We are a components maker with our own lines, tool room and hand assembly, and we want a toy of our own to fill them between contracts. It is a small tracked toy robot of the bump-and-go kind, in the style of 1980s battery toys: black with gold trim, lit coloured lenses, a head that turns and arms that a child can pose. Set down on a hard, smooth floor, it drives off, and when it meets a wall or a chair leg it finds its own way out. It is for children over three, who will drop it, hold it back while it runs and put the cells in the wrong way round.

It must take two AA cells (IEC LR6, 49.2 to 50.5 mm long, up to 14.5 mm across). The cell compartment may open only with a tool, and its fastener must stay attached to the toy or to its cover. Apart from electrical goods and fasteners from a catalogue, we want to make everything ourselves.

| Need | Target or limit |
|---|---|
| Yearly volume | 100,000 |
| Size, arms hanging | at most 125 wide, 95 deep, 140 mm high |
| Mass with cells | at most 250 g |
| Supply and running power | 3 V, 1 W with lamps lit |
| Speed on the flat, good cells | at least 0.15 m/s |
| When blocked | leaves the obstacle unaided within 5 s |
| Arms | turn all the way round and hold any pose |
| Head | turns at least 45° each way and stays put |
| Safety | EN 71-1 and IEC 62115; five drops from 0.85 m, no small part comes off |
| Works cost without cells | under US$4.00 |

---

**Getting away from a wall on one watt**

The power limit settles the layout. Two flashing bulbs take 0.1 A each and a small 3 V motor about 0.12 A, so one motor makes 0.32 A × 3 V = 0.96 W. Real tracks that steer need two motors: 0.44 A, or 1.3 W. One reversing motor with a bump sensor stays within the watt, but the sensor, and the board or latching switch that reverses the motor, would add cost. So the treads are only trim, and a hidden unit does the driving: a round carrier with two wheels, free to swivel about an upright drive shaft. While the wheels can roll, the shaft turns the axle. When they are stopped, the same torque swings the carrier until it points somewhere free.

At the 250 g limit the toy weighs 2.45 N. If I allow a tenth of that as drag, it needs 0.25 N. The size 130 motor gives 0.59 mN·m at 2,900 rpm. Three gear stages, 8:24, 10:25 and 10:20, make 15 to 1, so the 18 mm wheels turn at 193 rpm, or 0.18 m/s. At the axle I count on about 5.3 mN·m after losses, which is 0.59 N at the tyres.

The swivel stands 23 mm ahead of the body's seam and the rear axle 17 mm behind it. With the mass near the seam, the front carries 17/40 of a 200 g toy, about 0.83 N. If both tyres shared that equally, they would hold the carrier against 0.42 N × 0.8 × 20 mm = 6.7 mN·m. The stalled motor puts about 18 mN·m on the shaft, so the carrier swings, but I want it to swing on tired cells too. The axle's right bearing therefore has 0.45 mm of lift, which takes load off that tyre. By itself this leaves the right tyre only 0.12 N, and the toy would wander. A steel leaf presses that end down with about 0.3 N. The tyre then carries (0.53 × 3 + 0.3 × 13.6)/20 = 0.28 N, a third of the load, and the carrier breaks away at 4.5 mN·m. Straight running at the mass limit asks for about 1.3.

At the back one wheel is fast on its axle and the other runs loose, so the body can turn without skidding.

**Gears and bearings for four dollars**

There are no ball bearings. Steel shafts of 2 mm run in greased moulded holes, and the carrier's 7 mm hub turns in the gearbox base. The front's share of the weight rests on a ring round that hub, directly over the axle's bearings. Every mesh pairs acetal with nylon, and so does the hub with its bore. The pinions have only 8 and 10 teeth, so I shift them by +0.3 module to reduce undercut. The 25-tooth gear is shifted the other way, which keeps the standard centre distance of 8.75 mm.

The shafts are headed from wire and knurled where something is pressed on. Every pressed wheel or gear stops on a floor or a collar, so the line needs no setting gauges. One length matters more than the rest: the spacer that sets the axle's end play. I blank it from 1.6 mm brass strip, because rolled thickness holds closer than a moulded length.

**Shells that also make the joints**

The body is two ABS shells with 2 mm walls that meet on an upright plane through shoulders and neck. A split into left and right halves would run a seam through the lens's frame, the label's panel and the skid. With front and back halves, the shells simply close round the 12 mm shoulder journals and the 23 mm neck, and the flanges inside keep them there. At 100,000 a year moulds pay for themselves, and most of the relief on the front comes free with the shell. The gold treads, elbow bands and fist panels are separate, so that they can be painted before they go on.

The arms must hold any pose, which rules out a ratchet. A rubber ring would work but is one more piece at each joint. Instead the front shell has a sprung tongue at each shoulder that pinches the arm's flange against the wall. It is moulded 0.6 mm into the flange's place; 0.15 of that goes as the flange moves out to the wall, so it bends 0.45 mm. With about 13.4 mm of length and 1.7 mm of thickness the strain is 1.5 × 1.7 × 0.45/13.4² = 0.6%. ABS will relax under that, and whether it crazes over the years isn't shown: the root is drawn sharp, so it needs a fillet and a long trial under strain. As the shell at its root gives a little too, I estimate 3.6 N of pressure, so friction is 2 × 0.45 × 3.6 N × 7 mm = 23 mN·m. An arm of about 13 g with its mass 23 mm out asks for 2.9. Even half the friction is enough. Two narrower tongues press up on the end of the neck in the same way.

The head has a bulb, so two leads pass through the hollow neck. A lug on the head meets stops at 55° each way, and the leads can't be wound up.

**Cells, leads and small hands**

The cells stand side by side in the back. Guides with a 6 mm gap in front of the plus plates let a cell's pip through but not its flat end, so a reversed cell makes no contact. The door hooks in at its head and is held by one M2 screw. The screw's waist runs in a 1.7 mm hole that its 2 mm thread can't slip back through. A resettable fuse sits on the plus terminal. It holds 0.75 A, just above the 0.73 A of a stalled toy, and guards against a short circuit. A slide switch on the right hip follows it. No lead enters an arm or the carrier, so nothing that turns endlessly can twist one.

**Putting it together**

The carrier, gearbox and motor are built on the floor plate as one unit, which can be run before it goes in. Treads, lens and switch are fitted to the front shell, which then lies on its face in a nest and takes the floor unit, head and arms. Looped leads let the rear shell stay 45 mm clear while the last joints are soldered at motor and fuse. Then it closes with four screws. The toy takes fourteen thread-forming screws in two lengths. For repair, the same four screws open the body.

**Check against the brief**

- Size: met. About 111 wide, 82 deep and 123 mm high.
- Mass: met, at about 200 g with cells.
- Supply and power: 3 V and 0.96 W at the catalogue currents, but 4% to spare doesn't cover the spread of bulbs and motors. To be measured; if it is over 1 W, weaker bulbs must go in.
- Speed: met, 0.18 m/s at the motor's rated load.
- Leaving an obstacle: to be tested. The torque is there, but a dry swivel on a slick floor against a rough wall is the case I trust least. The hub must be greased.
- Arms: all-round turning met, as the fist stays 33 mm from the middle and the body, with its switch knob, reaches only 32; holding to be tested, as the tongues may lose half their force over the years.
- Head: 55° each way, met; staying put to be tested.
- Cells and door: the bay is 30 mm wide and 14.6 mm deep for two 14.5 mm cells, its springs take up lengths of 49.2 to 50.5 mm at 5.9 to 4.6 mm, the screw stays on the door and a tool is needed, met. The rest of both standards is to be tested.
- Own manufacture: met. Only the electrical goods, the screws and the door's insert are bought.
- Drops: to be tested. Lenses of clear polystyrene would be brittle, and 3 mm anti-tip pegs at the front corners would break first, even with gussets. Either could leave a child with a loose bit or a sharp splinter, so the lenses are moulded in clear ABS, which is tougher but dearer, and under each front corner is a runner, 2 mm above the floor, 16 mm long and about 3 mm thick. Against sideways bending its section has 16 × 3²/6 = 24 mm³, nine times the 2.7 mm³ of a round 3 mm peg. Both must come through the five drops before release.
- Cost: not costed. One motor, no board, moulded bearings and tongues in place of rings all serve it, but material, bought parts and labour must be added up against US$4.00 before release.
- Yearly volume: not shown. The machine and assembly hours for 100,000 have to be set against what the lines have free.

One trade-off and one open point remain. The carrier's cover clears the floor by only 1.7 mm, so this is no toy for carpet. And if a child holds both wheels and carrier, the last pinion's teeth take 18 mN·m/2.5 mm, about 7 N, until the toy is let go. The crown gear's teeth that meet them are only 1 mm wide, and the motor makes 0.53 A × 3 V = 1.6 W of heat, which the fuse lets pass. Tooth stress and motor temperature must be worked out before release; if either is too high, the drive needs a slipping clutch.

design.py (build123d, millimetres) builds the pieces and their assembly, and ends with product, the parts list, where each made piece names the folder of its shop programs. Its other words: bodies: what moves as one, the first standing still; joins: how the copies of a body hold; joints: a tree, each at 0 in the pose drawn; holds_by: the pair that keeps a setting, or hand, or load; stops: copies that meet at the end of a range; couples: gears, screws, belts and cables; followers: pushed along until they touch; rolls: how it runs on the floor; springs: their two ends; cables: drawn only; order: each copy with the way it comes from, and how far; show: about six seconds of the product at work; along: threaded on before the wire is fixed; bends: pressed aside as the other moves; limbs: a latch, tab or flap that bends as part of its piece; yearly: how many are made in a year; spec: the ratings, loads, sizes and flows of such a product; drives: what moves each axis; tools: tool points with their payload. Part 1 of 3:

FILE: design.py
"""A moulded bump-and-go toy robot on two AA cells. It faces -y; its left arm is on +x."""

import functools
import math

from build123d import *


DRAFT = 1  # degrees, on faces that show
RIB_DRAFT = 0.6  # degrees, on ribs, bosses and bores
CONE = 3  # degrees, on the end faces of split bearings
PLAY = 0.1  # a side, between mouldings that nest
LEAD_IN = 0.4  # chamfers where the shells close

# Thread-forming screws 2.2, pan head
SCREW_D, SCREW_HEAD_D, SCREW_HEAD_H = 2.2, 4.2, 1.8
SHORT_SCREW, LONG_SCREW = 8, 9.5  # each has two diameters of full thread in its boss
PILOT_D, CLEAR_D, BOSS_D, WELL_D = 1.76, 2.5, 4.8, 4.8
SEAT = 1.2  # under a short screw's head

# Body: two shells that meet at y = 0
BODY_WALL, BODY_EDGE, LIP_H = 2, 0.8, 1
SKIRT = 7.5  # lower edge above the floor
BODY_TOP = 96.9
BODY_BACK = 30
BODY_OUTLINE = [(30.8, 0), (30.8, 33), (29.7, 48), (27.1, 68), (27.1, 91), (17.3, BODY_TOP)]  # x, z at the seam
NOSE, KNEE, HIP, BREAST, THROAT = (-47.8, SKIRT), (-45.7, 34.5), (-26.5, 54), (-25.3, 85.3), (-12.9, 100)  # y, z up the front
BODY_PROFILE = [(-48.4, 0), KNEE, HIP, BREAST, THROAT, (12.5, 100), (BODY_BACK, 88), (BODY_BACK, 0)]
CHEST_CORNER = [(21.4, *BREAST), (21.4, -26.2, 62), (26.8, -19.6, 90.5)]  # three points of each facet
WAIST_CORNER = [CHEST_CORNER[1], (28.6, -26.4, 55.6), (26.8, -20.5, 70)]
BACK_CORNER = [(26.4, 13, 91), (19.5, BODY_BACK, 91), (29.2, 13, 58)]
FRAME_W, FRAME_Z, FRAME_Y = 42.6, (61.9, 84.6), (-29.6, -27)  # round the chest lens: width, foot and head
LENS_W, LENS_H, LENS_Z, LENS_WALL = 37, 16.5, 73.1, 1.4
PRISM_FIELD, PRISM_PITCH, PRISM_DEPTH = (32, 13), 1.1, 0.1
PANEL_FOOT, PANEL_HEAD = (10.4, -41, 39.6), (15, -26.8, 62.2)  # corners of the label's panel; its head runs into the lens's frame
LABEL_W, LABEL_H, LABEL_T, LABEL_CORNER = (19.2, 27.4), 23.4, 0.2, 0.5  # width at its foot and head
BEVEL = 48  # degrees, round the raised fields: flat enough to leave the mould
BAND_W, BAND_RISE = 11, 1  # centre band
SKID_W, SKID_FOOT = 12, 4.5
CHEVRON, CHEVRON_RISE = [(0, 0.4), (20.3, 11), (17, 14.4)], 0.8  # x, and up the chest's slope
LATCH_X, LATCH_STEPS = 9.2, [(7.9, 8.2, 0.7), (8.9, 4.6, 0.7)]  # foot up the slope, width and rise; both run up to the chevron's head
LOUVRES, LOUVRE_PITCH, LOUVRE_RISE, LOUVRE = 4, 6.4, 1.2, [(0.4, -1.8), (7.2, 3.6), (7.2, 8.2), (0.4, 2.8)]  # the lowest, on its facet
PLATE_AT, PLATE_SIZE, RIVET_PITCH = (18, 4.5), (19, 7), (12.7, 3.5)  # x, and up from the skirt
TREAD_TAB_AT, TREAD_TAB = 18.4, (8, 3.4)  # up the hips' slope
RUNNER_X, RUNNER_Y, RUNNER_FOOT = 28.2, -46.1, 2  # anti-tip runners under the front corners
RUNNER, RUNNER_NOSE = (3.2, 16), (1.5, 30)  # thickness and length; the nose's length, and its slope in degrees
SIDE_RIBS = [(11, -44, 17), (16, -30.5, 17), (21.5, -19, 14), (27, -8, 8)]  # z, and y of both ends
SIDE_RIB_D = 2.6
HIP_PAD_Z, HIP_PAD_H, HIP_PAD_Y, HIP_PAD_RISE = 57, 23, (-12.5, 11), 1.2
ROD_X, ROD_Z, ROD_D, ROD_Y = 23.9, 96.8, 7, (-13, 8)  # rods beside the neck
BODY_SCREWS = [(18.2, 87.6), (22.4, 24.8)]  # x, z on each side
BOSS_SPIGOT = 4.2, 0.8  # diameter and height: the front bosses dowel into the rear ones

# Imitation treads
TREAD_X, TREAD_W, TREAD_WALL = 20, 12.2, 1.4
TREAD_RIB_D = 2.2
TREAD_HEAD, TREAD_FOOT = (-38.6, 46.2), (-47.9, 16.2)  # y, z of its ends
TREAD_RIBS = [(-39.4, 45.1), (-43.4, 43.9), (-46.2, 42.3), (-48.2, 40.3), (-49.6, 38), (-50.6, 35.5), (-51.3, 32.9), (-51.6, 30.3),
              (-51.7, 27.7), (-51.6, 25.1), (-51.2, 22.6), (-50.5, 20.2), (-49.5, 18.4), (-48.3, 17.1)]  # y, z of each crest
STUD_Z, STUD_D, STUD_HEAD, STUD_SEAT_Y = (19.6, 32.5), 2, (3.6, 0.8), -43.4  # staked inside

# Shoulders and arms; an arm's sizes are from the shoulder axis, with the arm hanging
SHOULDER_Z, SHOULDER_D = 82, 17.4
COLLAR_END = 29.2  # where the body's collar meets the arm's boss
SPIGOT_D, SPIGOT_WALL, SPIGOT_FLANGE, JOURNAL_PLAY = 12, 1.9, (15, 2), 0.15
SHOULDER_WALL = 2.8  # the body's wall round each journal
SHOULDER_GAP = 0.25  # end play between collar and boss, with the flange on the wall
# A sprung tongue of the front shell pinches each arm's flange against the wall, which holds a pose
TONGUE_Y, TONGUE_Z, TONGUE_T, TONGUE_LEAD = (-20.5, -4), (74.5, 84.5), 1.5, (0.8, 2)  # root and tip, foot and head, thickness, lead-in
TONGUE_PRESS = 0.6  # it is drawn as moulded, this far into the flange
LEFT_POSE, RIGHT_POSE = 12, 56  # degrees forward of hanging
ARM_WALL, ARM_LID_T, ARM_EDGE = 1.7, 1.5, 0.7
LID_WEB, LID_WEB_TOP, LID_WEB_END = (1.4, 12), 9.5, 13  # thickness and depth; z of its top; its end along the forearm
ARM_FRONT, ARM_DEPTH = -9.2, 18.6
ELBOW_Z, ELBOW_BEND = -16, 30
ARM_IN, ARM_OUT = 35.8, 51.8
FIN_IN, FIN_OUT, FIN_TOP, ARM_TOP = 38.6, 41.8, 22.2, 12.7
WRIST = 14.6  # along the forearm
FIST = [(55.4, 27.8), (45.6, 35.6), (33.3, 24.8)]  # x and distance along the forearm: knuckle, tip, heel
THUMB, THUMB_RISE = [(3.6, 0), (9, 0), (9, 8.4), (3.6, 8.4)], 2.4  # from the heel along the palm, and away from it
THUMB_BALL_RISE = 1.1
HAND_PAD, HAND_PAD_W, HAND_PAD_RISE = (1.5, 9.5), 11, 0.8  # on the back of the fist: from and to, from the wrist
FIST_PANEL, FIST_PANEL_EDGE = (14.2, 16), (-0.2, 0.35)  # its edge, from the palm
PANEL_SEAT_H, PANEL_SKIRT = 0.7, (10, 14.7, 4.4, 1.1)  # two skirts in the fist: length, span, depth and thickness
FIST_RIB_T, FIST_RIB_PITCH, FIST_RIB_START = 0.9, 5.2, 26.5  # two ribs under the panel
ELBOW_BAND, ELBOW_WAIST = (0.7, 14.3), 0.8  # from and to along the forearm; depth of its seat
ELBOW_RIBS, ELBOW_RIB_W, ELBOW_RIB_H, ELBOW_BAND_FOOT = 5, 1.9, 1.1, ARM_IN + 0.6
ARM_PADS = [(3.3, 6.5), (-8.8, 11.5)]  # z of the middle, height
ARM_SCREW_Z, FOREARM_SCREW = 11.5, 6

# Head
HEAD_WALL = 1.6
COLLAR_D, COLLAR_TOP = 30.2, 98.6  # the body's collar under it
HEAD_ROWS = [(98.8, 16, 2), (101.5, 19.4, 2.2), (106, 21.6, 2.5), (111, 22.3, 2.6),
             (114.4, 21.4, 2.5), (117.3, 17.2, 2.2), (119.8, 9.6, 2)]  # z, half width, fullness (2 is round)
NECK_D, NECK_FLANGE, NECK_LUG, NECK_SWING = 23, (27, 2), (18.6, 16.2), 55  # the lug's width and radius
# Two more tongues, of the same thickness and preload, press up on the neck's end and pinch its flange against the top wall, which holds a pose
NECK_TONGUE_X, NECK_TONGUE_Y = (10.2, 13.7), (-17, -2)  # inner and outer edge, root and tip
NECK_TAIL = 2  # the neck runs on under its flange to meet them
DOME_D, DOME_RIM, DOME_TOP, DOME_WALL = 21.4, 119.5, 123.3, 2
DOME_FLANGE, DOME_FLANGE_Z = (23.8, 1), 116.8
EAR_Z, EAR_D, EAR_END, EAR_LENS_D = 108.6, 9.8, 30.5, 7
EAR_FLANGE, EAR_FLANGE_X = (8, 1), 28.5
EAR_SECTIONS = [(17, 13, 100.2, 117.9), (28.2, 10.2, 103.3, 113.9)]  # x, width, foot, head
VISOR = [(4.5, 109.9), (7.8, 107.2), (13.1, 107.2), (13.1, 112.5)]  # x, z
VISOR_RIM, VISOR_FACE, VISOR_SEAT = 1.2, -23.1, -19.4
VISOR_FLANGE = 0.8, 1  # width and thickness
GRILLE_BARS, GRILLE_PITCH = 4, 2.7
HEAD_SCREW_X, HEAD_SCREW_Z, HEAD_SPIGOT = 16.6, 105.4, 1

# Gears: 8:24, 10:25 and 10:20 make 15 to 1, so 2900 rpm drive the wheels at 0.18 m/s
MODULE, PRESSURE_ANGLE, BACKLASH = 0.5, 20, 0.1
SHIFT = 0.3  # of the pinions; the spur gear has as much the other way, so the centres are the standard ones
ADDENDUM, SPUR_ADDENDUM = 0.95, 1.15  # modules; the spur gear's long teeth allow for the play of its bearings
DEDENDUM, PINION_DEDENDUM = 1.25, 1.5  # modules
MOTOR_TEETH, CROWN_TEETH, PINION_TEETH, SPUR_TEETH, AXLE_TEETH = 8, 24, 10, 25, 20
CROWN_FACE, CROWN_DISC = (-0.1, 0.9), 1.2  # teeth inside and outside the pitch circle; thickness under them
MOTOR_MESH, AXLE_MESH = (0.15, 1.075, (0.1, 0.1)), (0.25, 1.225, (0.15, 0.3))  # crown gears: root clearance, tooth height, backlash inside and outside
AXLE_CROWN_HUB = 3.6
SHAFT_D, PIN_POINT, PRESS_BORE, RUN_BORE, LOOSE_BORE = 2, 0.25, 1.94, 2.1, 2.2
SEAT_D, SEAT_BORE, CAP_T = 1.8, 1.76, 0.8  # knurled shaft ends, which pass through the other bores and bottom in blind ones
MOTOR_PINION_W, MOTOR_PINION_HUB, MOTOR_PINION_BORE = 4.5, (5, 3), 1.98  # the plain hub takes the shaft's knurl; under the teeth the fit is light
SHAFT_PINION_Z, SPUR_Z = (12.2, 17.1), (27.8, 31)

# Bump-and-go unit
SWIVEL_Y = -23
COMPOUND_Y = SWIVEL_Y - MODULE * (PINION_TEETH + SPUR_TEETH) / 2
WHEEL_D, WHEEL_W, TYRE_T = 18, 4.2, 1.5
TYRE_STRETCH, TYRE_BEAD = 0.45, (0.3, 1.6)  # a side; height and width of the rim's bead
AXLE_Z, DRIVE_TRACK, AXLE_LIFT = WHEEL_D / 2, 20, 0.45  # in the right bearing, which lets that wheel lift 0.5
AXLE_COLLAR = 3.2, 0.9  # the crown gear is pressed up to it
CARRIER_D, CARRIER_Z, CARRIER_WALL = 34.6, (2.8, 20.7), 1.2
BEARING_RIB_X, THRUST_RIB_X = (6.3, 7.5), (6.3, 7.65)  # at their feet; the left one locates the axle between spacer and wheel
CARRIER_SCREWS = [(0, 11.5, 4.9), (-2.6, -11.8, 9.7)]  # x, y, and z of each seat: they differ, so the cover fits one way only
HUB_D, HUB_PLAY, HUB_TOP = 7, 0.1, SPUR_Z[0] - 0.3
THRUST_Z, THRUST_RING = 21.1, (6.9, 8.3)  # the ring's radii: it lies over the axle's bearings
SPACER_D, SPACER_L = 5.3, 1.6  # its length sets the axle's end play and the crown's mesh, so it is the thickness of rolled strip
# A leaf presses the axle's lifting end down with 0.3 N, so that the right tyre carries a third of the load and the toy runs on straight
LEAF_T, LEAF_W, LEAF_EYE, LEAF_HOLE = 0.15, 1.5, (7, 5.4), 3.7
LEAF_X = -1  # from its screw: the leaf stays off the axle's collar however the eye turns in its play
LEAF_ROOT, LEAF_TIP, LEAF_R, LEAF_FREE = 3.7, 14, 1.5, 5.5  # from the screw to the bend and to the tip; degrees that it is bent further
REAR_AXLE_Y, REAR_TRACK, REAR_AXLE_HEAD = 17, 45, (3.6, 0.7)
FLOOR_Z, WELL_OPENING, DECK_Z = (9, 10.5), 36, 22.5
FLOOR_RIB, FLOOR_RIB_X = (1.2, 7), 17.6
GEARBOX_WALL, GEAR_ROOM_R, GEARBOX_SCREW = 1.3, 7.5, (15.6, SWIVEL_Y + 14.5)

# Motor of size 130
MOTOR_D, MOTOR_FLATS, MOTOR_L, MOTOR_SHAFT_L = 20.4, 15.4, 25.1, 11.8
MOTOR_BOSS_D, MOTOR_BOSS_H, MOTOR_TAIL, MOTOR_TAB_X = 6.15, 1.6, 2.1, 7.6
MOTOR_Y, MOTOR_Z = COMPOUND_Y + 15.8, 36

# Cell bay for two AA cells (IEC LR6, 49.2 to 50.5 long and up to 14.5 across), door and contacts
CELL_D, CELL_L, CELL_X = 14.3, 50.3, 7.4
BAY_W, BAY_Y, BAY_Z, BAY_WALL = 30, 13.4, 51.5, 1.4  # width, floor, middle
CELL_Y = BAY_Y + CELL_D / 2 + 0.05
SIGN, SIGN_PITCH = (5, 1, 0.3), 36  # plus and minus in the bay's floor: length, stroke, depth
DOOR_W, DOOR_Z, DOOR_T, DOOR_SLIDE = 34.6, (14, 85), 1.5, 1.8
DOOR_SCREW_Z, DOOR_TAB_X, DOOR_TAB_W = 18, 7, 5
DOOR_THREAD, DOOR_SCREW_L, DOOR_WAIST, DOOR_HOLE = (2, 0.4, 3), 8, 1.5, 1.7  # M2, pitch and length; the thread is larger than the door's hole
DOOR_SCREW_HEAD, INSERT_D, INSERT_L = (4, 1.6), 3, 3
STRIP_T, CONTACT_W, CONTACT_H, BARB_BITE = 0.4, 9.4, 14.8, 0.05
CONTACT_TAB, DIMPLE = (2.6, 4.6), (3.4, 0.8)  # the plus contacts' dimple: diameter of its top, height
GUIDE_H, GUIDE_T = 12, 1.8  # the contacts' guides; they stand 0.6 proud of a dimple
PIP_GAP = 6  # between them: a spring or a cell's pip (5.5 at most) passes, its flat end (7 at least) does not
# The springs press with 3.3 to 4.7 N over the cells' range, and close solid at 6.3 N without a set; a conical one is usual
SPRING_D, SPRING_WIRE, SPRING_COILS, SPRING_FREE, SPRING_L = 5, 0.45, 4, 9, 4.8
SPRING_COLLAR = SPRING_D - 2 * SPRING_WIRE + 0.05, 0.9  # outside and height; it is flared into the spring's end coil
LEAD_D, CLIP, CLIP_GAP = 1.3, (1.2, 4.5), 1.1  # leads of AWG 26; thickness and width of the fins that clip them, and the gap that squeezes their PVC
FUSE_D, FUSE_T, FUSE_H, FUSE_PITCH, FUSE_LEG = 6.9, 3, 11.4, 5.1, (0.5, 1.5)  # legs: diameter, and length as cropped
BULB_BASE, BULB_GLASS, BULB_LEAD, BULB_GRIP = (6, 6), (5.6, 11), 2.5, 3.8
CHEST_BULB, HEAD_BULB = (0, 7, LENS_Z - 1), (0, 11, 110)  # foot of each base

# Slide switch and its knob on the right hip
SWITCH_SIZE, SWITCH_AT = (11.6, 4, 5), (-20.8, -27, 42)
LEVER_SIZE, SWITCH_TRAVEL, SWITCH_PIN_PITCH = (2.5, 2, 4), 2.5, 2.5
SWITCH_POCKET = 1.6  # the body holds this much of the switch's front end, and the gearbox lid the rest
KNOB_D, KNOB_NOSE, KNOB_X = 5, 8.2, (-29.4, -32.4)
KNOB_STEM, KNOB_TAIL_X = (-2.45, 3.2), -30.7  # from the lever; the tail falls away under the fist's sweep
KNOB_FLANGE = 12.3, 8, 1.2  # trapped behind the wall

FRONT, REAR = -1, 1
X, Y, Z = Vector(1, 0, 0), Vector(0, 1, 0), Vector(0, 0, 1)
UP = Align.CENTER, Align.CENTER, Align.MIN
DOWN = Align.CENTER, Align.CENTER, Align.MAX


# ---------------------------------------------------------------- sketches and features

def mirrored(half):
    """An outline from its right half."""
    return half + [(-x, y) for x, y in reversed(half) if x]


def inset(points, by):
    """An outline with its sides moved inward: one distance for all, or one for each side."""
    pts = [Vector(p) for p in points]
    sides = list(zip(pts, pts[1:] + pts[:1]))
    turn = math.copysign(1, sum(a.cross(b).Z for a, b in sides))
    lines = []
    for (a, b), step in zip(sides, by if isinstance(by, list) else [by] * len(pts)):
        way = (b - a).normalized()
        lines.append((a + Vector(-way.Y, way.X) * turn * step, way))
    corners = [p + u * ((q - p).cross(v).Z / u.cross(v).Z) for (p, u), (q, v) in zip(lines[-1:] + lines[:-1], lines)]
    return [(c.X, c.Y) for c in corners]


def outline(plane, points, radius=0):
    """A polygon on a plane, with round corners if a radius is given."""
    area = sum(a[0] * b[1] - a[1] * b[0] for a, b in zip(points, points[1:] + points[:1]))
    with BuildSketch(plane) as sketch:
        Polygon(*(points if area > 0 else points[::-1]), align=None)
        if radius:
            fillet(sketch.vertices(), radius)
    return sketch.sketch


def oblong(plane, u, v, radius=0):
    """A rectangle on a plane, between the limits u and v."""
    return outline(plane, [(u[0], v[0]), (u[1], v[0]), (u[1], v[1]), (u[0], v[1])], radius)


def about(size, middle=0):
    """The two limits of a size that lies about a middle."""
    return middle - size / 2, middle + size / 2


def across(y):
    """The x-z plane at y; it faces forward."""
    return Plane.XZ.offset(-y)


def level(z):
    """The x-y plane at z."""
    return Plane.XY.offset(z)


def slab(plane, u, v, amount, radius=0):
    """A block without draft that stands on a plane."""
    with BuildPart() as block:
        extrude(oblong(plane, u, v, radius), amount)
    return block.part


def drafted(sketch, amount, angle=DRAFT, behind=0):
    """An extrusion that narrows away from its sketch; it may begin behind it."""
    plane = Plane(sketch.faces()[0])
    way = plane.z_dir * math.copysign(1, amount)
    with BuildPart() as prism:
        extrude(Pos(-way * behind) * sketch, abs(amount) + behind, dir=way)
        sides = [f for f in prism.faces() if abs(f.normal_at().dot(way)) < 0.01]
        draft(sides, Plane(plane.origin, z_dir=way), angle)
    return prism.part


def turned(points, start=(0, 0, 0), way=(0, 0, 1)):
    """A body of revolution from (radius, height) points, standing on start."""
    with BuildPart() as body:
        revolve(outline(Plane.XZ, points), Axis.Z)
    return Plane(start, z_dir=way) * body.part


def post(start, way, d, length, angle=RIB_DRAFT, lead=0):
    """A round post or hole, d across at its start, that narrows by angle; lead chamfers its far end."""
    end = d / 2 - length * slope(angle)
    tip = [(end, length - lead), (end - lead, length)] if lead else [(end, length)]
    return turned([(0, 0), (d / 2, 0), *tip, (0, length)], start, way)


def pilot(start, way, depth):
    """The hole that a screw forms its thread in, with its lead-in and pointed end."""
    r, grip = PILOT_D / 2, 5.4
    end = [(r - (depth - 1 - grip) * slope(2), depth - 1), (0.4, depth), (0, depth)]
    return turned([(0, 0), (SCREW_D / 2 + 0.05, 0), (r, 0.4), (r, grip), *end], start, way)


def split_bearing(start, way, d, length):
    """A bore for a journal of d, parted at the seam and flared there."""
    r = (d + JOURNAL_PLAY) / 2
    with BuildPart() as seat:
        with BuildSketch(Plane(start, x_dir=Y, z_dir=way)):
            Circle(r)
            Polygon((0, r + LEAD_IN), (-2, r - 2 * LEAD_IN), (-2, 2 * LEAD_IN - r), (0, -r - LEAD_IN), (2, 2 * LEAD_IN - r), (2, r - 2 * LEAD_IN), align=None)
        extrude(amount=length)
    return seat.part


def lead_clip(plane, height):
    """Two fins that stand on a plane; leads are pressed in between them, along its y."""
    return [drafted(oblong(plane, about(CLIP[0], way * (CLIP_GAP + CLIP[0]) / 2), about(CLIP[1])), height, RIB_DRAFT) for way in (1, -1)]


def bullet(start, end, d, angle=DRAFT):
    """A rod that tapers from start to a round nose at end."""
    run, a = Vector(end) - Vector(start), math.radians(angle)
    r = (d / 2 * math.cos(a) - run.length * math.sin(a)) / (1 - math.sin(a))
    with BuildPart() as rod:
        with BuildSketch(Plane.XZ):
            with BuildLine():
                flank = Polyline((0, run.length), (0, 0), (d / 2, 0), (r * math.cos(a), run.length - r + r * math.sin(a)))
                RadiusArc(flank @ 1, flank @ 0, -r)
            make_face()
        revolve(axis=Axis.Z)
    return Plane(start, z_dir=run) * rod.part


def beyond(points, inward=0):
    """All that lies outside the plane through three points, seen from the body's upright axis."""
    a, b, c = map(Vector, points)
    normal = (b - a).cross(c - a).normalized()
    normal *= math.copysign(1, normal.X * a.X + normal.Y * a.Y)
    return slab(Plane(a - normal * inward, z_dir=normal), about(400), about(400), 100)


def both(shape):
    """A feature and its mirror image on the robot's other side."""
    return [shape, shape.mirror(Plane.YZ)]


def lerp(a, b, z):
    """y at height z on the line through two (y, z) points."""
    return a[0] + (b[0] - a[0]) * (z - a[1]) / (b[1] - a[1])


def slope(angle):
    """Rise over run."""
    return math.tan(math.radians(angle))


# ---------------------------------------------------------------- body


def body_side(z, y=0):
    """x of the body's flank."""
    low, high = next((a, b) for a, b in zip(BODY_OUTLINE, BODY_OUTLINE[1:]) if b[1] >= z)
    return lerp(low, high, z) - abs(y) * slope(DRAFT)


def skirt(y):
    """z of the body's lower edge, which rises toward the seam."""
    return SKIRT + (-NOSE[0] - abs(y)) * slope(RIB_DRAFT)


def body_profile(inward=0):
    """The body's side view, drawn out across it."""
    with BuildPart() as prism:
        extrude(outline(Plane.YZ, inset(BODY_PROFILE, inward)), 40, both=True)
    return prism.part


@functools.cache
def hull(side, inward=0):
    """One half of the body as a solid that runs 3 past the seam, with its faces moved inward."""
    with BuildPart() as half:
        add(drafted(outline(Plane.XZ, inset(mirrored(BODY_OUTLINE), inward)), -50 * side, behind=3))
        add(body_profile(inward), mode=Mode.INTERSECT)
        chest = beyond(CHEST_CORNER, inward) & beyond(WAIST_CORNER, inward) & slab(level(HIP[1] - inward / 4), (0, 40), (-40, 0), 50)
        corner = chest if side == FRONT else beyond(BACK_CORNER, inward)
        add(both(corner), mode=Mode.SUBTRACT)
        edges = [e for e in half.edges() if e.center().Z > inward + 1 and e.center().Y * side > -2.9]
        if side == REAR:
            edges = [e for e in edges if e.center().Z > 90 - inward or e.center().Y > BODY_BACK - inward - 1]
        elif inward:
            edges = [e for e in edges if e.center().Y < -30]
        fillet(edges, BODY_EDGE)
    return half.part


def waste(side):
    """What lies past the seam and under the skirt of one shell."""
    with BuildPart() as rest:
        extrude(outline(Plane.YZ, [(0, skirt(0)), (0, 110), (-side * 20, 110), (-side * 20, -5), (side * 55, -5), (side * 55, skirt(55))]), 40, both=True)
    return rest.part


def facet(foot, head):
    """The plane of a front face through two (y, z) points; its own y runs up from the foot."""
    return Plane((0, *foot), x_dir=X, z_dir=(0, foot[1] - head[1], head[0] - foot[0]))


def raised(sketch, rise):
    """A bevelled field that stands on a face."""
    return drafted(sketch, rise, BEVEL, behind=0.3)


def label_panel(inward=0):
    """The wedge between the hips that carries the label."""
    with BuildPart() as wedge:
        add(drafted(outline(across(-20), inset(mirrored([PANEL_FOOT[::2], PANEL_HEAD[::2]]), inward)), 25, behind=1))
        split(bisect_by=LABEL_PLANE.offset(-inward), keep=Keep.BOTTOM)
    return wedge.part


def collar(end, way, d, journal, length, angle):
    """A collar of d round a journal; it widens by angle toward the body, and its end is slightly conical."""
    fall = (d - journal) / 2 * slope(CONE)
    return turned([(0, 0), (journal / 2, 0), (d / 2, -fall), (d / 2 + length * slope(angle), -length), (0, -length)], end, way)


def flank_details(side):
    """Ribs, hip pad, rod and shoulder collar on the left flank of one shell."""
    end = (side + 1) // 2
    ribs = [bullet((body_side(z) - 0.2, -side * 0.1, z), (body_side(z, ends[end]) - 0.2, ends[end], z), SIDE_RIB_D, RIB_DRAFT) for z, *ends in SIDE_RIBS]
    with BuildPart() as pad:
        (low, high), reach = about(HIP_PAD_H, HIP_PAD_Z), HIP_PAD_Y[end]
        with BuildSketch(Plane.YZ.offset(20)) as shape:
            Polygon(*[(0, low), (reach, low + 0.5), (reach, high - 0.5), (0, high)][::side], align=None)
            fillet(shape.vertices().group_by(Axis.X)[-end], 6)
        extrude(amount=15)
        add(Pos(HIP_PAD_RISE, 0, 0) * hull(side), mode=Mode.INTERSECT)
    with BuildPart() as rod:
        add(bullet((ROD_X, 0, ROD_Z), (ROD_X, ROD_Y[end], ROD_Z), ROD_D))
        saddle = outline(Plane.XZ, [(ROD_X - 4.4, ROD_Z - 2.6), (ROD_X + 0.6, ROD_Z - 5.6), (ROD_X + 2, ROD_Z - 1.4), (ROD_X - 2.2, ROD_Z + 0.6)])
        add(drafted(saddle, -ROD_Y[end] + side * (ROD_D / 2 + 0.3)))
    return [*ribs, pad.part, rod.part, collar((COLLAR_END, 0, SHOULDER_Z), X, SHOULDER_D, SPIGOT_D, 3.2, DRAFT)]


def bare_shell(side, outside=(), hollows=()):
    """What both shells have: skin, wall, neck collar and the split bearings of neck and shoulders."""
    with BuildPart() as shell:
        add(hull(side))
        for detail in flank_details(side):
            add(both(detail))
        add(collar((0, 0, COLLAR_TOP), Z, COLLAR_D, NECK_D, 2.6, 8))
        for detail in outside:
            add(detail)
        add([hull(side, BODY_WALL), *hollows], mode=Mode.SUBTRACT)
        with BuildPart():  # thicker round the shoulders
            add(both(drafted(oblong(Plane.XZ, (SHOULDER_IN, 30), (SHOULDER_Z - SHOULDER_D / 2 - 0.5, BODY_TOP)), -30 * side, -DRAFT)))
            add(hull(side, 1), mode=Mode.INTERSECT)
        add(waste(side), mode=Mode.SUBTRACT)
        add(both(post((ROD_X, 0, ROD_Z), Y * side, ROD_D - 3, abs(ROD_Y[(side + 1) // 2]) - 2.6, DRAFT)), mode=Mode.SUBTRACT)  # cores the rods
        add(both(split_bearing((SHOULDER_IN - 1, 0, SHOULDER_Z), X, SPIGOT_D, 8)), mode=Mode.SUBTRACT)
        add(split_bearing((0, 0, BODY_TOP - 4), Z, NECK_D, 8), mode=Mode.SUBTRACT)
    return shell.part


def lip(outer, inner, height, margin):
    """The lap joint along the seam, between two depths in the wall; its lapping face leans, as a lead-in, and it leaves out the bearings."""
    shape = mirrored(BODY_OUTLINE)
    with BuildPart() as strip:
        add(drafted(outline(Plane.XZ, inset(shape, outer)), -height, 15))
        extrude(outline(Plane.XZ, inset(shape, inner)), -height, mode=Mode.SUBTRACT)
        for limits in ((0, FLOOR_Z[1] + 2 + margin), (SHOULDER_Z - SHOULDER_D / 2 - 1 - margin, 110)):
            add(slab(across(3), about(80), limits, 4), mode=Mode.SUBTRACT)
    return strip.part


def floor_groove(side, edge, width):
    """Two ledges on an end wall, with a flared mouth, which take the floor plate's edge."""
    low, high, back = FLOOR_Z[0] - 0.05, FLOOR_Z[1] + 0.15, edge + side * 3.2
    with BuildPart() as ledges:
        for face, far, flare in ((low, skirt(edge) + 0.02, -LEAD_IN), (high, FLOOR_Z[1] + 1.9, LEAD_IN)):
            extrude(outline(Plane.YZ, [(back, far), (edge, far), (edge, face + flare), (edge + side * 2 * LEAD_IN, face), (back, face)]), width / 2, both=True)
    return ledges.part


def bulb_socket(at, back):
    """A slit tube along y that a bulb's base is cemented in; its own insulated leads leave by the slit."""
    mouth, r = Vector(at) - Y * BULB_GRIP, BULB_BASE[0] / 2 + PLAY
    with BuildPart() as socket:
        add(post(mouth, Y, BULB_BASE[0] + 2.6, back - mouth.Y, -RIB_DRAFT))
        add(turned([(0, 0), (r + 0.4, 0), (r, 0.4), (r, BULB_GRIP), (r - 0.6, BULB_GRIP), (r - 1, 30), (0, 30)], mouth, Y), mode=Mode.SUBTRACT)
        add(drafted(oblong(across(mouth.Y), about(3.8), (mouth.Z - 6, mouth.Z)), -30, RIB_DRAFT), mode=Mode.SUBTRACT)
    return socket.part


SHOULDER_IN = body_side(SHOULDER_Z) - SHOULDER_WALL
SHOULDER_X = (SHOULDER_IN + COLLAR_END) / 2
SPIGOT_FLANGE_X = SHOULDER_IN - 0.15  # its face toward the body's wall
TONGUE_X = SPIGOT_FLANGE_X - SPIGOT_FLANGE[1] + TONGUE_PRESS  # its face toward the flange
NECK_Z = (BODY_TOP - BODY_WALL + COLLAR_TOP) / 2
NECK_SHOULDER = BODY_TOP - BODY_WALL - 0.3  # the upper face of the neck's flange
NECK_FOOT = NECK_SHOULDER - NECK_FLANGE[1]
NECK_END = NECK_FOOT - NECK_TAIL
NECK_TONGUE_Z = NECK_END + TONGUE_PRESS - TONGUE_T, NECK_END + TONGUE_PRESS
LENS_FRAME = facet(*zip(FRAME_Y, FRAME_Z))
LABEL_PLANE = facet(PANEL_FOOT[1:], PANEL_HEAD[1:])
SWITCH_FACE = SWITCH_AT[0] - SWITCH_SIZE[2]
KNOB_Y = SWITCH_AT[1] - SWITCH_TRAVEL / 2  # over the lever, switched off
KNOB_PAD_X = SWITCH_FACE - KNOB_FLANGE[2] - 2 * PLAY  # the face that its flange slides on
KNOB_SLOT = KNOB_Y + KNOB_STEM[0] - 0.2, KNOB_Y + sum(KNOB_STEM) + KNOB_NOSE + 0.1


def front_details():
    """What stands out of the body's front."""
    front, hips, chest = facet(NOSE, KNEE), facet(KNEE, HIP), facet(BREAST, THROAT)
    with BuildPart() as frame:
        add(drafted(oblong(across(-24), about(FRAME_W), FRAME_Z, 1), 7))
        split(bisect_by=LENS_FRAME, keep=Keep.BOTTOM)
        chamfer(frame.faces().sort_by(Axis.Y)[0].edges(), 0.4)
    with BuildPart() as band:
        add(slab(across(-38), about(BAND_W + 4), (SKIRT - 1, PANEL_FOOT[2] + 0.5), 12))
        for face in (front, hips):
            add(drafted(oblong(face, about(BAND_W), about(120)), BAND_RISE, 35, 25), mode=Mode.INTERSECT)
    rivet = bullet((0, 0, 0), (0, 0, 1.4), 2.1, 10)
    with BuildPart() as plate:
        add(drafted(oblong(front, *map(about, PLATE_SIZE, PLATE_AT), 1.6), 1, 15, 0.3))
        with Locations(front), Locations((*PLATE_AT, 0.5)), GridLocations(*RIVET_PITCH, 2, 2):
            add(rivet)
    pairs = [plate.part, raised(oblong(hips, about(TREAD_TAB[0], TREAD_X), about(TREAD_TAB[1], TREAD_TAB_AT), 1.4), 1)]
    height = CHEVRON_RISE
    for foot, width, rise in LATCH_STEPS:
        with BuildSketch(chest.offset(height)) as step:
            with Locations((LATCH_X, foot)):
                Rectangle(width, CHEVRON[-1][1] - height * slope(BEVEL) - foot, align=(Align.CENTER, Align.MIN))
            fillet(step.vertices().group_by(Axis.Y)[0], rise + 0.6)
        pairs.append(raised(step.sketch, rise))
        height += rise
    top, foot, back = map(Vector, CHEST_CORNER)
    normal = (foot - top).cross(back - top)
    corner = Plane(foot, x_dir=Z.cross(normal), z_dir=normal)
    pairs += [raised(outline(corner, [(u, v + k * LOUVRE_PITCH) for u, v in LOUVRE]), LOUVRE_RISE) for k in range(LOUVRES)]
    chevron = raised(outline(chest, mirrored(CHEVRON)), CHEVRON_RISE)
    return [label_panel(), frame.part, band.part, chevron, *[copy for detail in pairs for copy in both(detail)]]


def lens_window():
    """The opening for the chest lens."""
    return drafted(oblong(across(-22), about(LENS_W + 0.4), about(LENS_H + 0.4, LENS_Z), 1.1), 10, RIB_DRAFT)


def knob_slot():
    """The switch's knob comes out through it from inside, and is then slid forward."""
    return slab(Plane.YZ.offset(KNOB_PAD_X + PLAY), KNOB_SLOT, about(KNOB_D + 0.3, SWITCH_AT[2]), -4, 0.5)


def knob_seat(depth=5):
    """The flat that the knob's nose slides on."""
    return slab(Plane.YZ.offset(KNOB_X[0] + PLAY), (SWITCH_AT[1] - 15, KNOB_SLOT[1] + 1), about(KNOB_D + 0.7, SWITCH_AT[2]), -depth, 1.5)


def lug_width(outward=0):
    """The room between the flanks of the neck's lug, which points backward."""
    return drafted(oblong(Plane.XZ, about(NECK_LUG[0] + 2 * outward), about(10, NECK_FOOT)), -20)


def neck_stop():
    """A rib under the top wall; at the end of the swing the lug's flank lies flat on its end."""
    near = NECK_FLANGE[0] / 2 + 0.35
    with BuildPart() as stop:
        add(drafted(oblong(Plane.XZ, (near, near + 2.1), (NECK_FOOT, BODY_TOP)), 24, -RIB_DRAFT))
        add(Rot(0, 0, -NECK_SWING) * lug_width(0.05), mode=Mode.SUBTRACT)
    return stop.part


def shoulder_tongue():
    """A leaf that stands on the chest's corner; the left arm's flange slides in over its lead-in and bends it aside."""
    rim = -SPIGOT_FLANGE[0] / 2
    with BuildPart() as tongue:
        add(drafted(oblong(across(rim), (TONGUE_X - TONGUE_T, TONGUE_X), TONGUE_Z), 20, -RIB_DRAFT, TONGUE_Y[1] - rim))
        tip = tongue.faces().sort_by(Axis.Y)[-1]
        chamfer(tip.edges().sort_by(Axis.X)[-1], *TONGUE_LEAD, reference=tip)
    return tongue.part


def neck_tongue():
    """A leaf that stands on the chest's slope; the neck's end slides in over its lead-in and bends it down."""
    with BuildPart() as tongue:
        add(drafted(oblong(across(NECK_TONGUE_Y[1]), NECK_TONGUE_X, NECK_TONGUE_Z), 20, -RIB_DRAFT))
        tip = tongue.faces().sort_by(Axis.Y)[-1]
        chamfer(tip.edges().sort_by(Axis.Z)[-1], *TONGUE_LEAD, reference=tip)
    return tongue.part


def make_body_front():
    """The front shell, with all its relief, the bosses of the four screws, the neck's stops, the tongues of neck and shoulders, and the switch's pocket."""
    switch_y, switch_z = about(SWITCH_SIZE[0], SWITCH_AT[1]), about(SWITCH_SIZE[1], SWITCH_AT[2])
    low_x, low_z = BODY_SCREWS[1]
    latch_core = raised(oblong(facet(BREAST, THROAT).offset(-BODY_WALL), about(LATCH_STEPS[0][1] - 1, LATCH_X), (LATCH_STEPS[0][0], 13)), 1.2)
    with BuildPart() as shell:
        add(bare_shell(FRONT, front_details(), [label_panel(BODY_WALL), *both(latch_core)]))
        add(lip(BODY_WALL / 2 - PLAY / 2, BODY_WALL, LIP_H, PLAY))
        with BuildSketch(across(RUNNER_Y)):  # skid
            with Locations((0, SKIRT + 0.4)):
                Ellipse(SKID_W / 2, SKIRT + 0.4 - SKID_FOOT)
                Rectangle(SKID_W, SKID_W, align=(Align.CENTER, Align.MIN), mode=Mode.SUBTRACT)
        extrude(amount=2.4)
        runner = oblong(across(RUNNER_Y), about(RUNNER[0], RUNNER_X), (RUNNER_FOOT, FLOOR_Z[0] - 0.2), 1.2)
        for length, angle in (RUNNER_NOSE, (-RUNNER[1], RIB_DRAFT)):  # the nose, and the rest behind it
            add(both(drafted(runner, length, angle)))
        with BuildPart():  # inside
            for x, z in BODY_SCREWS:
                add(both(post((x, 0, z), -Y, BOSS_D + 0.6, 48, -RIB_DRAFT)))
            add(both(drafted(oblong(across(-2), (low_x + 2, low_x + 10), about(1, low_z)), 46, -RIB_DRAFT)))  # ties the long bosses to the wall
            add(floor_groove(FRONT, NOSE[0] + BODY_WALL + 2.6, 70))
            add(both(neck_stop()))
            add(both(shoulder_tongue()))
            add(both(neck_tongue()))
            for z in STUD_Z:
                add(both(post((TREAD_X, STUD_SEAT_Y, z), -Y, STUD_HEAD[0] + 0.8, 3, -DRAFT)))
            pad = (SWITCH_FACE - 5, KNOB_PAD_X), about(KNOB_FLANGE[1] + 0.6, SWITCH_AT[2])
            add(drafted(oblong(across(KNOB_SLOT[0]), *pad), 10, -RIB_DRAFT, KNOB_FLANGE[0] + SWITCH_TRAVEL + 1))
            pocket = (SWITCH_FACE - 3, SWITCH_AT[0] - 0.8), (switch_z[0] - 1.2, switch_z[1] + 1.2)
            add(drafted(oblong(across(switch_y[0] + SWITCH_POCKET), *pocket), 12, -RIB_DRAFT))
            add(drafted(oblong(across(switch_y[0]), (SWITCH_FACE, -18), about(SWITCH_SIZE[1], SWITCH_AT[2])), -3, -RIB_DRAFT), mode=Mode.SUBTRACT)
            add(drafted(oblong(across(switch_y[0]), (SWITCH_FACE + 0.2, -18), about(2.4, SWITCH_AT[2])), 10, RIB_DRAFT), mode=Mode.SUBTRACT)
            add(hull(FRONT, 1), mode=Mode.INTERSECT)
        for (x, z), depth in zip(BODY_SCREWS, (18, 10)):
            add(both(post((x, 0, z), Y, *BOSS_SPIGOT, lead=0.3)))
            add(both(pilot((x, BOSS_SPIGOT[1], z), -Y, depth + BOSS_SPIGOT[1])), mode=Mode.SUBTRACT)
        add(both(post((low_x, NOSE[0], low_z), Y, 3.9, 36)), mode=Mode.SUBTRACT)  # cores the long bosses, under the treads
        for z in STUD_Z:
            add(both(post((TREAD_X, NOSE[0], z), Y, STUD_D + 0.15, 6, 0)), mode=Mode.SUBTRACT)
        add([lens_window(), knob_slot(), knob_seat()], mode=Mode.SUBTRACT)
    return shell.part


BAY_L = CELL_L + SPRING_L + DIMPLE[1] + 2 * STRIP_T - CELL_D * slope(RIB_DRAFT)  # at its floor
BAY_HEAD = BAY_Z + BAY_L / 2
LEDGE_Y, DOOR_HOOK_Y = BODY_BACK - DOOR_T, BODY_BACK - BODY_WALL - 2 * PLAY
DOOR_CUP_Y = BODY_BACK - SCREW_HEAD_H - 0.2 - SEAT
INSERT_Y = DOOR_CUP_Y - DOOR_THREAD[2] - 0.4  # deep enough for the undone screw to slide with the door


def bay(outward=0):
    """The room for the cells, or the outside of its walls."""
    return drafted(oblong(across(BAY_Y - outward), about(BAY_W + 2 * outward), about(BAY_L + 2 * outward, BAY_Z)), -18, -RIB_DRAFT)


def bay_end(way):
    """The frame of the contacts at the bay's foot (way 1) or head (-1): z points into the bay, and the plus contact is on its +x."""
    return Location((0, BAY_Y, BAY_Z - way * BAY_L / 2), (-way * RIB_DRAFT, 90 - way * 90, 0))


def contact_guides():
    """A ledge on an end wall, in its frame, with a T-slot for each contact: the barbs bite into its sides, and its lips keep the plate on the wall."""
    with BuildPart() as guides:
        add(slab(across(-0.5), about(BAY_W + 1), (-0.5, GUIDE_T), -GUIDE_H - 0.5))
        for x in (CELL_X, -CELL_X):
            add(slab(across(-1), about(CONTACT_W - 2 * BARB_BITE, x), (0, STRIP_T + PLAY), -20), mode=Mode.SUBTRACT)
            add(drafted(oblong(across(CELL_D / 2), about(PIP_GAP, x), (STRIP_T / 2, 5)), 9, RIB_DRAFT, 9), mode=Mode.SUBTRACT)
    return guides.part


def polarity_signs():
    """Plus and minus, sunk into the bay's floor under the ends of each cell."""
    length, stroke, depth = SIGN
    with BuildPart() as signs:
        with BuildSketch(across(BAY_Y)):
            with GridLocations(2 * CELL_X, SIGN_PITCH, 2, 2):
                Rectangle(length, stroke)
            with Locations((0, 0)), Locations((CELL_X, -SIGN_PITCH / 2), (-CELL_X, SIGN_PITCH / 2)):
                Rectangle(stroke, length)
        extrude(amount=depth)
    return Pos(0, 0, BAY_Z) * signs.part


def door_travel(y, d):
    """A slot of d round the door's screw, as it slides with the door."""
    return oblong(across(y), about(d), (DOOR_SCREW_Z - d / 2 - DOOR_SLIDE, DOOR_SCREW_Z + d / 2), d / 2 - 0.1)


def door_rooms():
    """The door's recess, the seat of its screw, the slot for the screw's thread, the insert's hole, and the windows for the hooks."""
    recess = slab(across(LEDGE_Y), about(DOOR_W + 3 * PLAY), (DOOR_Z[0] - DOOR_SLIDE - 0.2, DOOR_Z[1] + 2 * PLAY), -2, 3.1)
    cup = drafted(door_travel(DOOR_CUP_Y, 7.6), -3, -DRAFT)
    slot = drafted(door_travel(INSERT_Y, INSERT_D + 0.5), INSERT_Y - DOOR_CUP_Y, -DRAFT)
    window = slab(across(BODY_BACK), about(DOOR_TAB_W + 0.6, DOOR_TAB_X), (DOOR_Z[1] - 3.7, DOOR_Z[1] + 2 * PLAY), BODY_WALL + 1)
    return [recess, cup, slot, post((0, INSERT_Y, DOOR_SCREW_Z), -Y, INSERT_D, INSERT_L + 1.2, 0), *both(window)]


def make_body_rear():
    """The rear shell, with the cell bay and the chest bulb's socket."""
    with BuildPart() as shell:  # back and inside
        add(bare_shell(REAR))
        add(lip(BODY_WALL / 2 - 1.5 * PLAY, BODY_WALL + 1, LIP_H + PLAY, -PLAY), mode=Mode.SUBTRACT)
        with BuildPart():
            add(bay(BAY_WALL))
            add(slab(across(LEDGE_Y - BAY_WALL), about(DOOR_W + 3), (DOOR_Z[0] - DOOR_SLIDE - 1, DOOR_Z[1] + 1.5), -2, 4))  # behind the door's ledge
            add(slab(across(DOOR_CUP_Y - 1.2), about(10.4), (DOOR_SCREW_Z - 6.5, DOOR_SCREW_Z + 5), -3, 3))
            add(drafted(door_travel(INSERT_Y - 1.2, 2 * INSERT_D + 0.2), -4, -RIB_DRAFT))
            add(post((0, INSERT_Y - INSERT_L - 2.4, DOOR_SCREW_Z), Y, 2 * INSERT_D, 5, -RIB_DRAFT))
            for x, z in BODY_SCREWS:
                add(both(post((x, 0, z), Y, WELL_D + 2.1, BODY_BACK, -RIB_DRAFT)))
            add(floor_groove(REAR, BODY_BACK - BODY_WALL - 2.6, 32))
            add(hull(REAR, 1), mode=Mode.INTERSECT)
        add(bulb_socket(CHEST_BULB, BAY_Y - 1))
        add(bay(), mode=Mode.SUBTRACT)
        add([bay_end(way) * contact_guides() for way in (1, -1)])
        add(polarity_signs(), mode=Mode.SUBTRACT)
        add(drafted(oblong(across(BAY_Y), about(3.4), about(36, BAY_Z)), -3.4, 20))  # between the cells
        add(both(slab(across(BAY_Y), about(CONTACT_TAB[0] + 1, CELL_X), (BAY_HEAD - 1.3, BAY_HEAD), BAY_WALL)), mode=Mode.SUBTRACT)  # for the solder tabs
        add(door_rooms(), mode=Mode.SUBTRACT)
        hook_room = slab(across(BODY_BACK - BODY_WALL), about(DOOR_TAB_W + 0.6, DOOR_TAB_X), (DOOR_Z[1] - 3.7, DOOR_Z[1] + 1.8), 2)
        add(both(hook_room), mode=Mode.SUBTRACT)
        for x, z in BODY_SCREWS:
            add(both(post((x, BODY_WALL, z), Y, WELL_D, BODY_BACK, -RIB_DRAFT)), mode=Mode.SUBTRACT)
            add(both(post((x, 0, z), Y, CLEAR_D, BODY_WALL, 0)), mode=Mode.SUBTRACT)
            add(both(post((x, 0, z), Y, BOSS_SPIGOT[0] + 2 * PLAY, BOSS_SPIGOT[1], DRAFT)), mode=Mode.SUBTRACT)
    return shell.part


def make_battery_door():
    """It hooks in at its head, and one screw holds its foot; the screw's waist runs in the hole, and its thread keeps it there."""
    with BuildPart() as door:
        add(slab(across(BODY_BACK), about(DOOR_W), DOOR_Z, DOOR_T, 3))
        add(post((0, DOOR_CUP_Y, DOOR_SCREW_Z), Y, WELL_D + 2.3, 2, -DRAFT))
        tab = about(DOOR_TAB_W, DOOR_TAB_X)
        add(both(slab(across(LEDGE_Y), tab, (DOOR_Z[1] - 1.6, DOOR_Z[1]), 1)))
        add(both(slab(across(DOOR_HOOK_Y), tab, (DOOR_Z[1] - 1.6, DOOR_Z[1] + 1.5), 1.2)))
        for z in about(44, BAY_Z):  # ribs that keep the cells down
            add(slab(across(LEDGE_Y), about(BAY_W - 4), about(1, z), 0.5))
        for k in range(4):  # thumb grip
            add(slab(across(BODY_BACK), about(14), about(1, DOOR_Z[1] - 6 - 2.2 * k), 0.4, 0.4), mode=Mode.SUBTRACT)
        add(post((0, DOOR_CUP_Y + SEAT, DOOR_SCREW_Z), Y, WELL_D, 3, -DRAFT), mode=Mode.SUBTRACT)
        add(post((0, DOOR_CUP_Y, DOOR_SCREW_Z), Y, DOOR_HOLE, SEAT, 0), mode=Mode.SUBTRACT)
    return door.part

def make_tread(staked=True):
    """Its origin lies on the body's mid plane; the studs are longer until they are staked."""
    def band(depth, crests, width):
        top, foot = crests[0][1], crests[-1][1]
        with BuildPart() as part:
            extrude(outline(Plane.YZ, [(y + depth, z) for y, z in crests] + [(-30, foot - 0.4), (-30, top + 0.4)]), TREAD_W, both=True)
            add(drafted(oblong(across(-42), about(width), (10, 50)), 13, 2, 13), mode=Mode.INTERSECT)
        return part.part
    with BuildPart() as tread:
        add(band(1.1, [TREAD_HEAD, *TREAD_RIBS[1:-1], TREAD_FOOT], TREAD_W))
        for y, z in TREAD_RIBS:
            with BuildPart():
                add(drafted(oblong(across(y), about(TREAD_W - 1.1), about(TREAD_RIB_D, z), 0.9), -5, -DRAFT))
                fillet(faces().sort_by(Axis.Y)[0].edges(), 0.85)
        add(body_profile(), mode=Mode.SUBTRACT)
        add(band(1.1 + TREAD_WALL, [(y, z - 0.8 * (z > 36)) for y, z in TREAD_RIBS[2:-2]], TREAD_W - 2 * TREAD_WALL), mode=Mode.SUBTRACT)  # cored out
        for z in STUD_Z:
            root = min(TREAD_RIBS, key=lambda rib: abs(rib[1] - z))[0] + 1.8
            tail = 0 if staked else STUD_HEAD[1] * (STUD_HEAD[0] / STUD_D) ** 2
            add(post((0, root, z), Y, STUD_D, STUD_SEAT_Y - root + tail, 0))
            if staked:
                add(post((0, STUD_SEAT_Y, z), Y, *STUD_HEAD, 0))
    return tread.part


def make_chest_lens():
    """A shallow cup with a field of prisms, cemented in from behind."""
    face = LENS_FRAME.offset(0.3)
    with BuildPart() as lens:
        add(drafted(oblong(across(-22), about(LENS_W + 0.2), about(LENS_H + 0.2, LENS_Z), 1), 10))
        split(bisect_by=face, keep=Keep.BOTTOM)
        chamfer(lens.faces().sort_by(Axis.Y)[0].edges(), 0.5)
        with BuildPart():  # flange
            add(slab(across(-20), about(LENS_W + 3), about(LENS_H + 3, LENS_Z), 8, 1.5))
            add(body_profile(BODY_WALL), mode=Mode.INTERSECT)
        add(body_profile(BODY_WALL + 1.1), mode=Mode.SUBTRACT)
        with BuildPart(mode=Mode.SUBTRACT):
            add(drafted(oblong(across(-21), about(LENS_W - 2 * LENS_WALL), about(LENS_H - 2 * LENS_WALL, LENS_Z), 0.5), 10))
            split(bisect_by=face.offset(-LENS_WALL), keep=Keep.BOTTOM)
        pitch = PRISM_PITCH * math.sqrt(2)
        counts = [round(size / pitch) for size in PRISM_FIELD]
        with BuildPart(mode=Mode.PRIVATE) as prism:
            with BuildSketch(Plane.XY.offset(-0.05)):
                Rectangle(PRISM_PITCH - 0.1, PRISM_PITCH - 0.1, rotation=45)
            with BuildSketch(Plane.XY.offset(PRISM_DEPTH)):
                Rectangle(0.2, 0.2, rotation=45)
            loft(ruled=True)
        for fewer in (0, 1):
            with Locations(face), Locations((0, LENS_Z - FRAME_Z[0])), GridLocations(pitch, pitch, counts[0] - fewer, counts[1] - fewer):
                add(prism.part)
    return lens.part


LABEL_OUTLINE = mirrored([(LABEL_W[0] / 2, 0.9), (LABEL_W[1] / 2, 0.9 + LABEL_H)])


def make_label():
    """Self-adhesive film, in the frame of its panel."""
    with BuildPart() as label:
        extrude(outline(Plane.XY, LABEL_OUTLINE, LABEL_CORNER), LABEL_T)
    return label.part


# ---------------------------------------------------------------- head


def head_section(z, half, fullness):
    """A level outline between a circle and a square."""
    turns = [math.radians(90 + 10 * k) for k in range(36)]
    reach = [half / (abs(math.cos(t)) ** fullness + abs(math.sin(t)) ** fullness) ** (1 / fullness) for t in turns]
    points = [(r * math.cos(t), r * math.sin(t)) for r, t in zip(reach, turns)]
    with BuildSketch(level(z)) as section:
        with BuildLine():
            Spline(points, periodic=True)
        make_face()
    return section.sketch


@functools.cache
def head_form(inward=0):
    """Bowl, crown and ear pods as one solid, with its faces moved inward."""
    curve = Edge.make_spline([Vector(half, z, fullness) for z, half, fullness in HEAD_ROWS])
    rows = [curve @ (k / 14) + Vector(-(curve % (k / 14)).Y, (curve % (k / 14)).X) * inward for k in range(15)]
    with BuildPart() as ear:
        for x, width, foot, head in EAR_SECTIONS:
            foot, head, y = foot + inward, head - inward, width / 2 - inward
            with BuildSketch(Plane.YZ.offset(x - inward * (x > 20))) as section:
                Polygon((0, foot), (y, foot + 0.5), (y, head - 0.9), (0, head), (-y, head - 0.9), (-y, foot + 0.5), align=None)
                fillet([v for v in section.vertices() if abs(v.X) > 0.1], 1)
        loft(ruled=True)
    with BuildPart() as form:
        loft([head_section(z, half, fullness) for half, z, fullness in rows])
        add(both(ear.part))
    return form.part


def visor_outline(y, outward):
    """The visor as seen from ahead."""
    return outline(across(y), inset(mirrored(VISOR), -outward), 0.5 + outward / 4)


def head_room(inward=HEAD_WALL):
    """The hollow of head and neck."""
    ceiling, bore = DOME_FLANGE_Z - 1.1, NECK_D / 2 - inward
    with BuildPart() as room:
        add(head_form(inward))
        add(turned([(0, 100.3), (bore, 100.3), (30, 101.3), (30, ceiling - 0.8), (8, ceiling + 0.1), (0, ceiling + 0.1)]), mode=Mode.INTERSECT)
        add(post((0, 0, NECK_END), Z, 2 * bore, 14, 0))
    return room.part


def dome_seat():
    """The opening for the dome, with the groove for its flange."""
    r, groove = DOME_D / 2 + PLAY, DOME_FLANGE[0] / 2 + PLAY
    low, high = about(DOME_FLANGE[1] + 2 * PLAY, DOME_FLANGE_Z + DOME_FLANGE[1] / 2)
    return turned([(0, 112), (r, 112), (r, low - 0.05), (groove, low), (groove, high), (r, high + 0.05), (r, DOME_TOP), (0, DOME_TOP)])


def ear_seat():
    """The opening for the left ear lens, with the groove for its flange."""
    r, groove = EAR_LENS_D / 2 + PLAY, EAR_FLANGE[0] / 2 + PLAY
    near, far = about(EAR_FLANGE[1] + 2 * PLAY, EAR_FLANGE_X + EAR_FLANGE[1] / 2)
    return turned([(0, 24), (r - 0.7, 24), (r - 0.7, near), (groove, near), (groove, far), (r, far), (r, 33), (0, 33)], (0, 0, EAR_Z), X)


def visor_window():
    """The room for the visor's flange, and its opening."""
    return [drafted(visor_outline(VISOR_SEAT, VISOR_FLANGE[0] + PLAY), -4, -DRAFT), drafted(visor_outline(VISOR_SEAT, PLAY), 5, RIB_DRAFT)]


@functools.cache
def head_shell():
    """Both halves of the head in one, before they are parted."""
    flange, neck, bore, foot = NECK_FLANGE[0] / 2, NECK_D / 2, NECK_D / 2 - HEAD_WALL, HEAD_ROWS[0][0] + 0.05
    with BuildPart() as shell:
        add(head_form())
        add(both(post((EAR_END - 3, 0, EAR_Z), X, EAR_D, 3, DRAFT, 0.4)))
        add(turned([(0, foot - 1), (20, foot - 1), (20, foot + (20 - neck) * slope(CONE)), (neck, foot), (0, foot)]), mode=Mode.SUBTRACT)
        add(turned([(0, NECK_FOOT), (bore, NECK_FOOT), (flange, NECK_FOOT + (flange - bore) * slope(CONE)), (flange, NECK_SHOULDER),
                    (neck, NECK_SHOULDER + (flange - neck) * slope(CONE)), (neck, foot + 0.5), (0, foot + 0.5)]))
        add(turned([(0, NECK_END), (bore, NECK_END), (neck - LEAD_IN, NECK_END + (HEAD_WALL - LEAD_IN) * slope(CONE)),
                    (neck, NECK_END + LEAD_IN), (neck, NECK_SHOULDER), (0, NECK_SHOULDER)]))  # the end that the tongues press on
        add(head_room(), mode=Mode.SUBTRACT)
        add([dome_seat(), *both(ear_seat())], mode=Mode.SUBTRACT)
    return shell.part


def head_bosses(start, side, d):
    """Two bosses from the seam to the wall."""
    with BuildPart() as bosses:
        add(both(post((HEAD_SCREW_X, start, HEAD_SCREW_Z), Y * side, d, 22, -RIB_DRAFT)))
        add(head_form(HEAD_WALL / 2), mode=Mode.INTERSECT)
    return bosses.part


def make_head_front():
    """The face, with the visor's rim and the mouth."""
    with BuildPart() as half:
        add(head_shell())
        split(bisect_by=Plane.XZ)
        with BuildPart():  # rim of the visor
            add(drafted(visor_outline(VISOR_FACE, VISOR_RIM), -5.5, -8))
            add(head_form(HEAD_WALL / 2) & slab(across(VISOR_SEAT), about(60), (90, 130), -10), mode=Mode.SUBTRACT)
        with BuildPart():  # mouth
            for k in range(GRILLE_BARS):
                add(drafted(oblong(across(-17), about(1.6, (k - (GRILLE_BARS - 1) / 2) * GRILLE_PITCH), (100.9, 106.2), 0.5), 7))
            add(beyond([(0, -20, 100.9), (1, -20, 100.9), (0, -23, 105.6)]), mode=Mode.SUBTRACT)
            add(head_form(HEAD_WALL / 2), mode=Mode.SUBTRACT)
        add(head_bosses(HEAD_SPIGOT, FRONT, BOSS_D))
        add(visor_window(), mode=Mode.SUBTRACT)
        add(both(pilot((HEAD_SCREW_X, HEAD_SPIGOT, HEAD_SCREW_Z), -Y, 10)), mode=Mode.SUBTRACT)
    return half.part


def head_screw_hole():
    """From the seam to the back: the seat of the front half's boss, the screw's hole, and its well."""
    seat, well = BOSS_D / 2 + PLAY, HEAD_SPIGOT + SEAT
    return turned([(0, 0), (seat + 0.1, 0), (seat, HEAD_SPIGOT), (CLEAR_D / 2, HEAD_SPIGOT), (CLEAR_D / 2, well),
                   (WELL_D / 2 - 0.1, well), (WELL_D / 2 + 0.15, 22), (0, 22)], (HEAD_SCREW_X, 0, HEAD_SCREW_Z), Y)


def make_head_rear():
    """The back of the head, with the bulb's socket and a clip for its leads in the neck."""
    with BuildPart() as half:
        add(head_shell())
        split(bisect_by=Plane.XZ, keep=Keep.BOTTOM)
        add(head_bosses(0, REAR, WELL_D + 2.2))
        add(both(head_screw_hole()), mode=Mode.SUBTRACT)
        with BuildPart():  # lug that meets the neck's stops
            root = NECK_FLANGE[0] / 2 - 0.5
            add(turned([(root, NECK_FOOT + 0.25), (NECK_LUG[1], NECK_FOOT + 0.35), (NECK_LUG[1], NECK_SHOULDER - 0.35), (root, NECK_SHOULDER - 0.1)]))
            add(lug_width(), mode=Mode.INTERSECT)
        with BuildPart():
            add(bulb_socket(HEAD_BULB, 24))
            add(head_form(HEAD_WALL / 2), mode=Mode.INTERSECT)
        add(lead_clip(Plane((0, NECK_D / 2 - HEAD_WALL + 0.3, NECK_Z), x_dir=X, z_dir=-Y), 5))
    return half.part


def make_dome():
    """Its flange is trapped between the head's halves."""
    r, foot, rim = DOME_D / 2, DOME_FLANGE_Z, DOME_RIM
    ball = (r ** 2 + (DOME_TOP - rim) ** 2) / (2 * (DOME_TOP - rim))
    with BuildPart() as dome:
        with BuildSketch(Plane.XZ):
            with BuildLine():
                skirt_line = Polyline((r - DOME_WALL, rim - DOME_WALL / 2), (r - DOME_WALL + 0.05, foot), (DOME_FLANGE[0] / 2, foot),
                                      (DOME_FLANGE[0] / 2, foot + DOME_FLANGE[1]), (r + 0.03, foot + DOME_FLANGE[1]), (r, rim))
                RadiusArc(skirt_line @ 1, (0, DOME_TOP), -ball)
                Line((0, DOME_TOP), (0, DOME_TOP - DOME_WALL))
                RadiusArc((0, DOME_TOP - DOME_WALL), skirt_line @ 0, ball - DOME_WALL)
            make_face()
        revolve(axis=Axis.Z)
    return dome.part


def make_visor():
    """A notched bar, cemented in from behind."""
    face, (step, foot), (end, top) = VISOR_FACE - 0.7, VISOR[1], VISOR[3]
    with BuildPart() as visor:
        add(drafted(visor_outline(VISOR_SEAT, 0), VISOR_SEAT - face, RIB_DRAFT))
        extrude(visor_outline(VISOR_SEAT, VISOR_FLANGE[0]), -VISOR_FLANGE[1])
        add(both(beyond([(end - 2.4, face, 0), (end - 2.4, face, 1), (end, VISOR_FACE, 0)])), mode=Mode.SUBTRACT)
        add(both(drafted(oblong(across(VISOR_SEAT + 1), (step + 0.6, end - 1.1), (foot + 1.1, top - 1.1), 0.4), 3.6)), mode=Mode.SUBTRACT)
    return visor.part
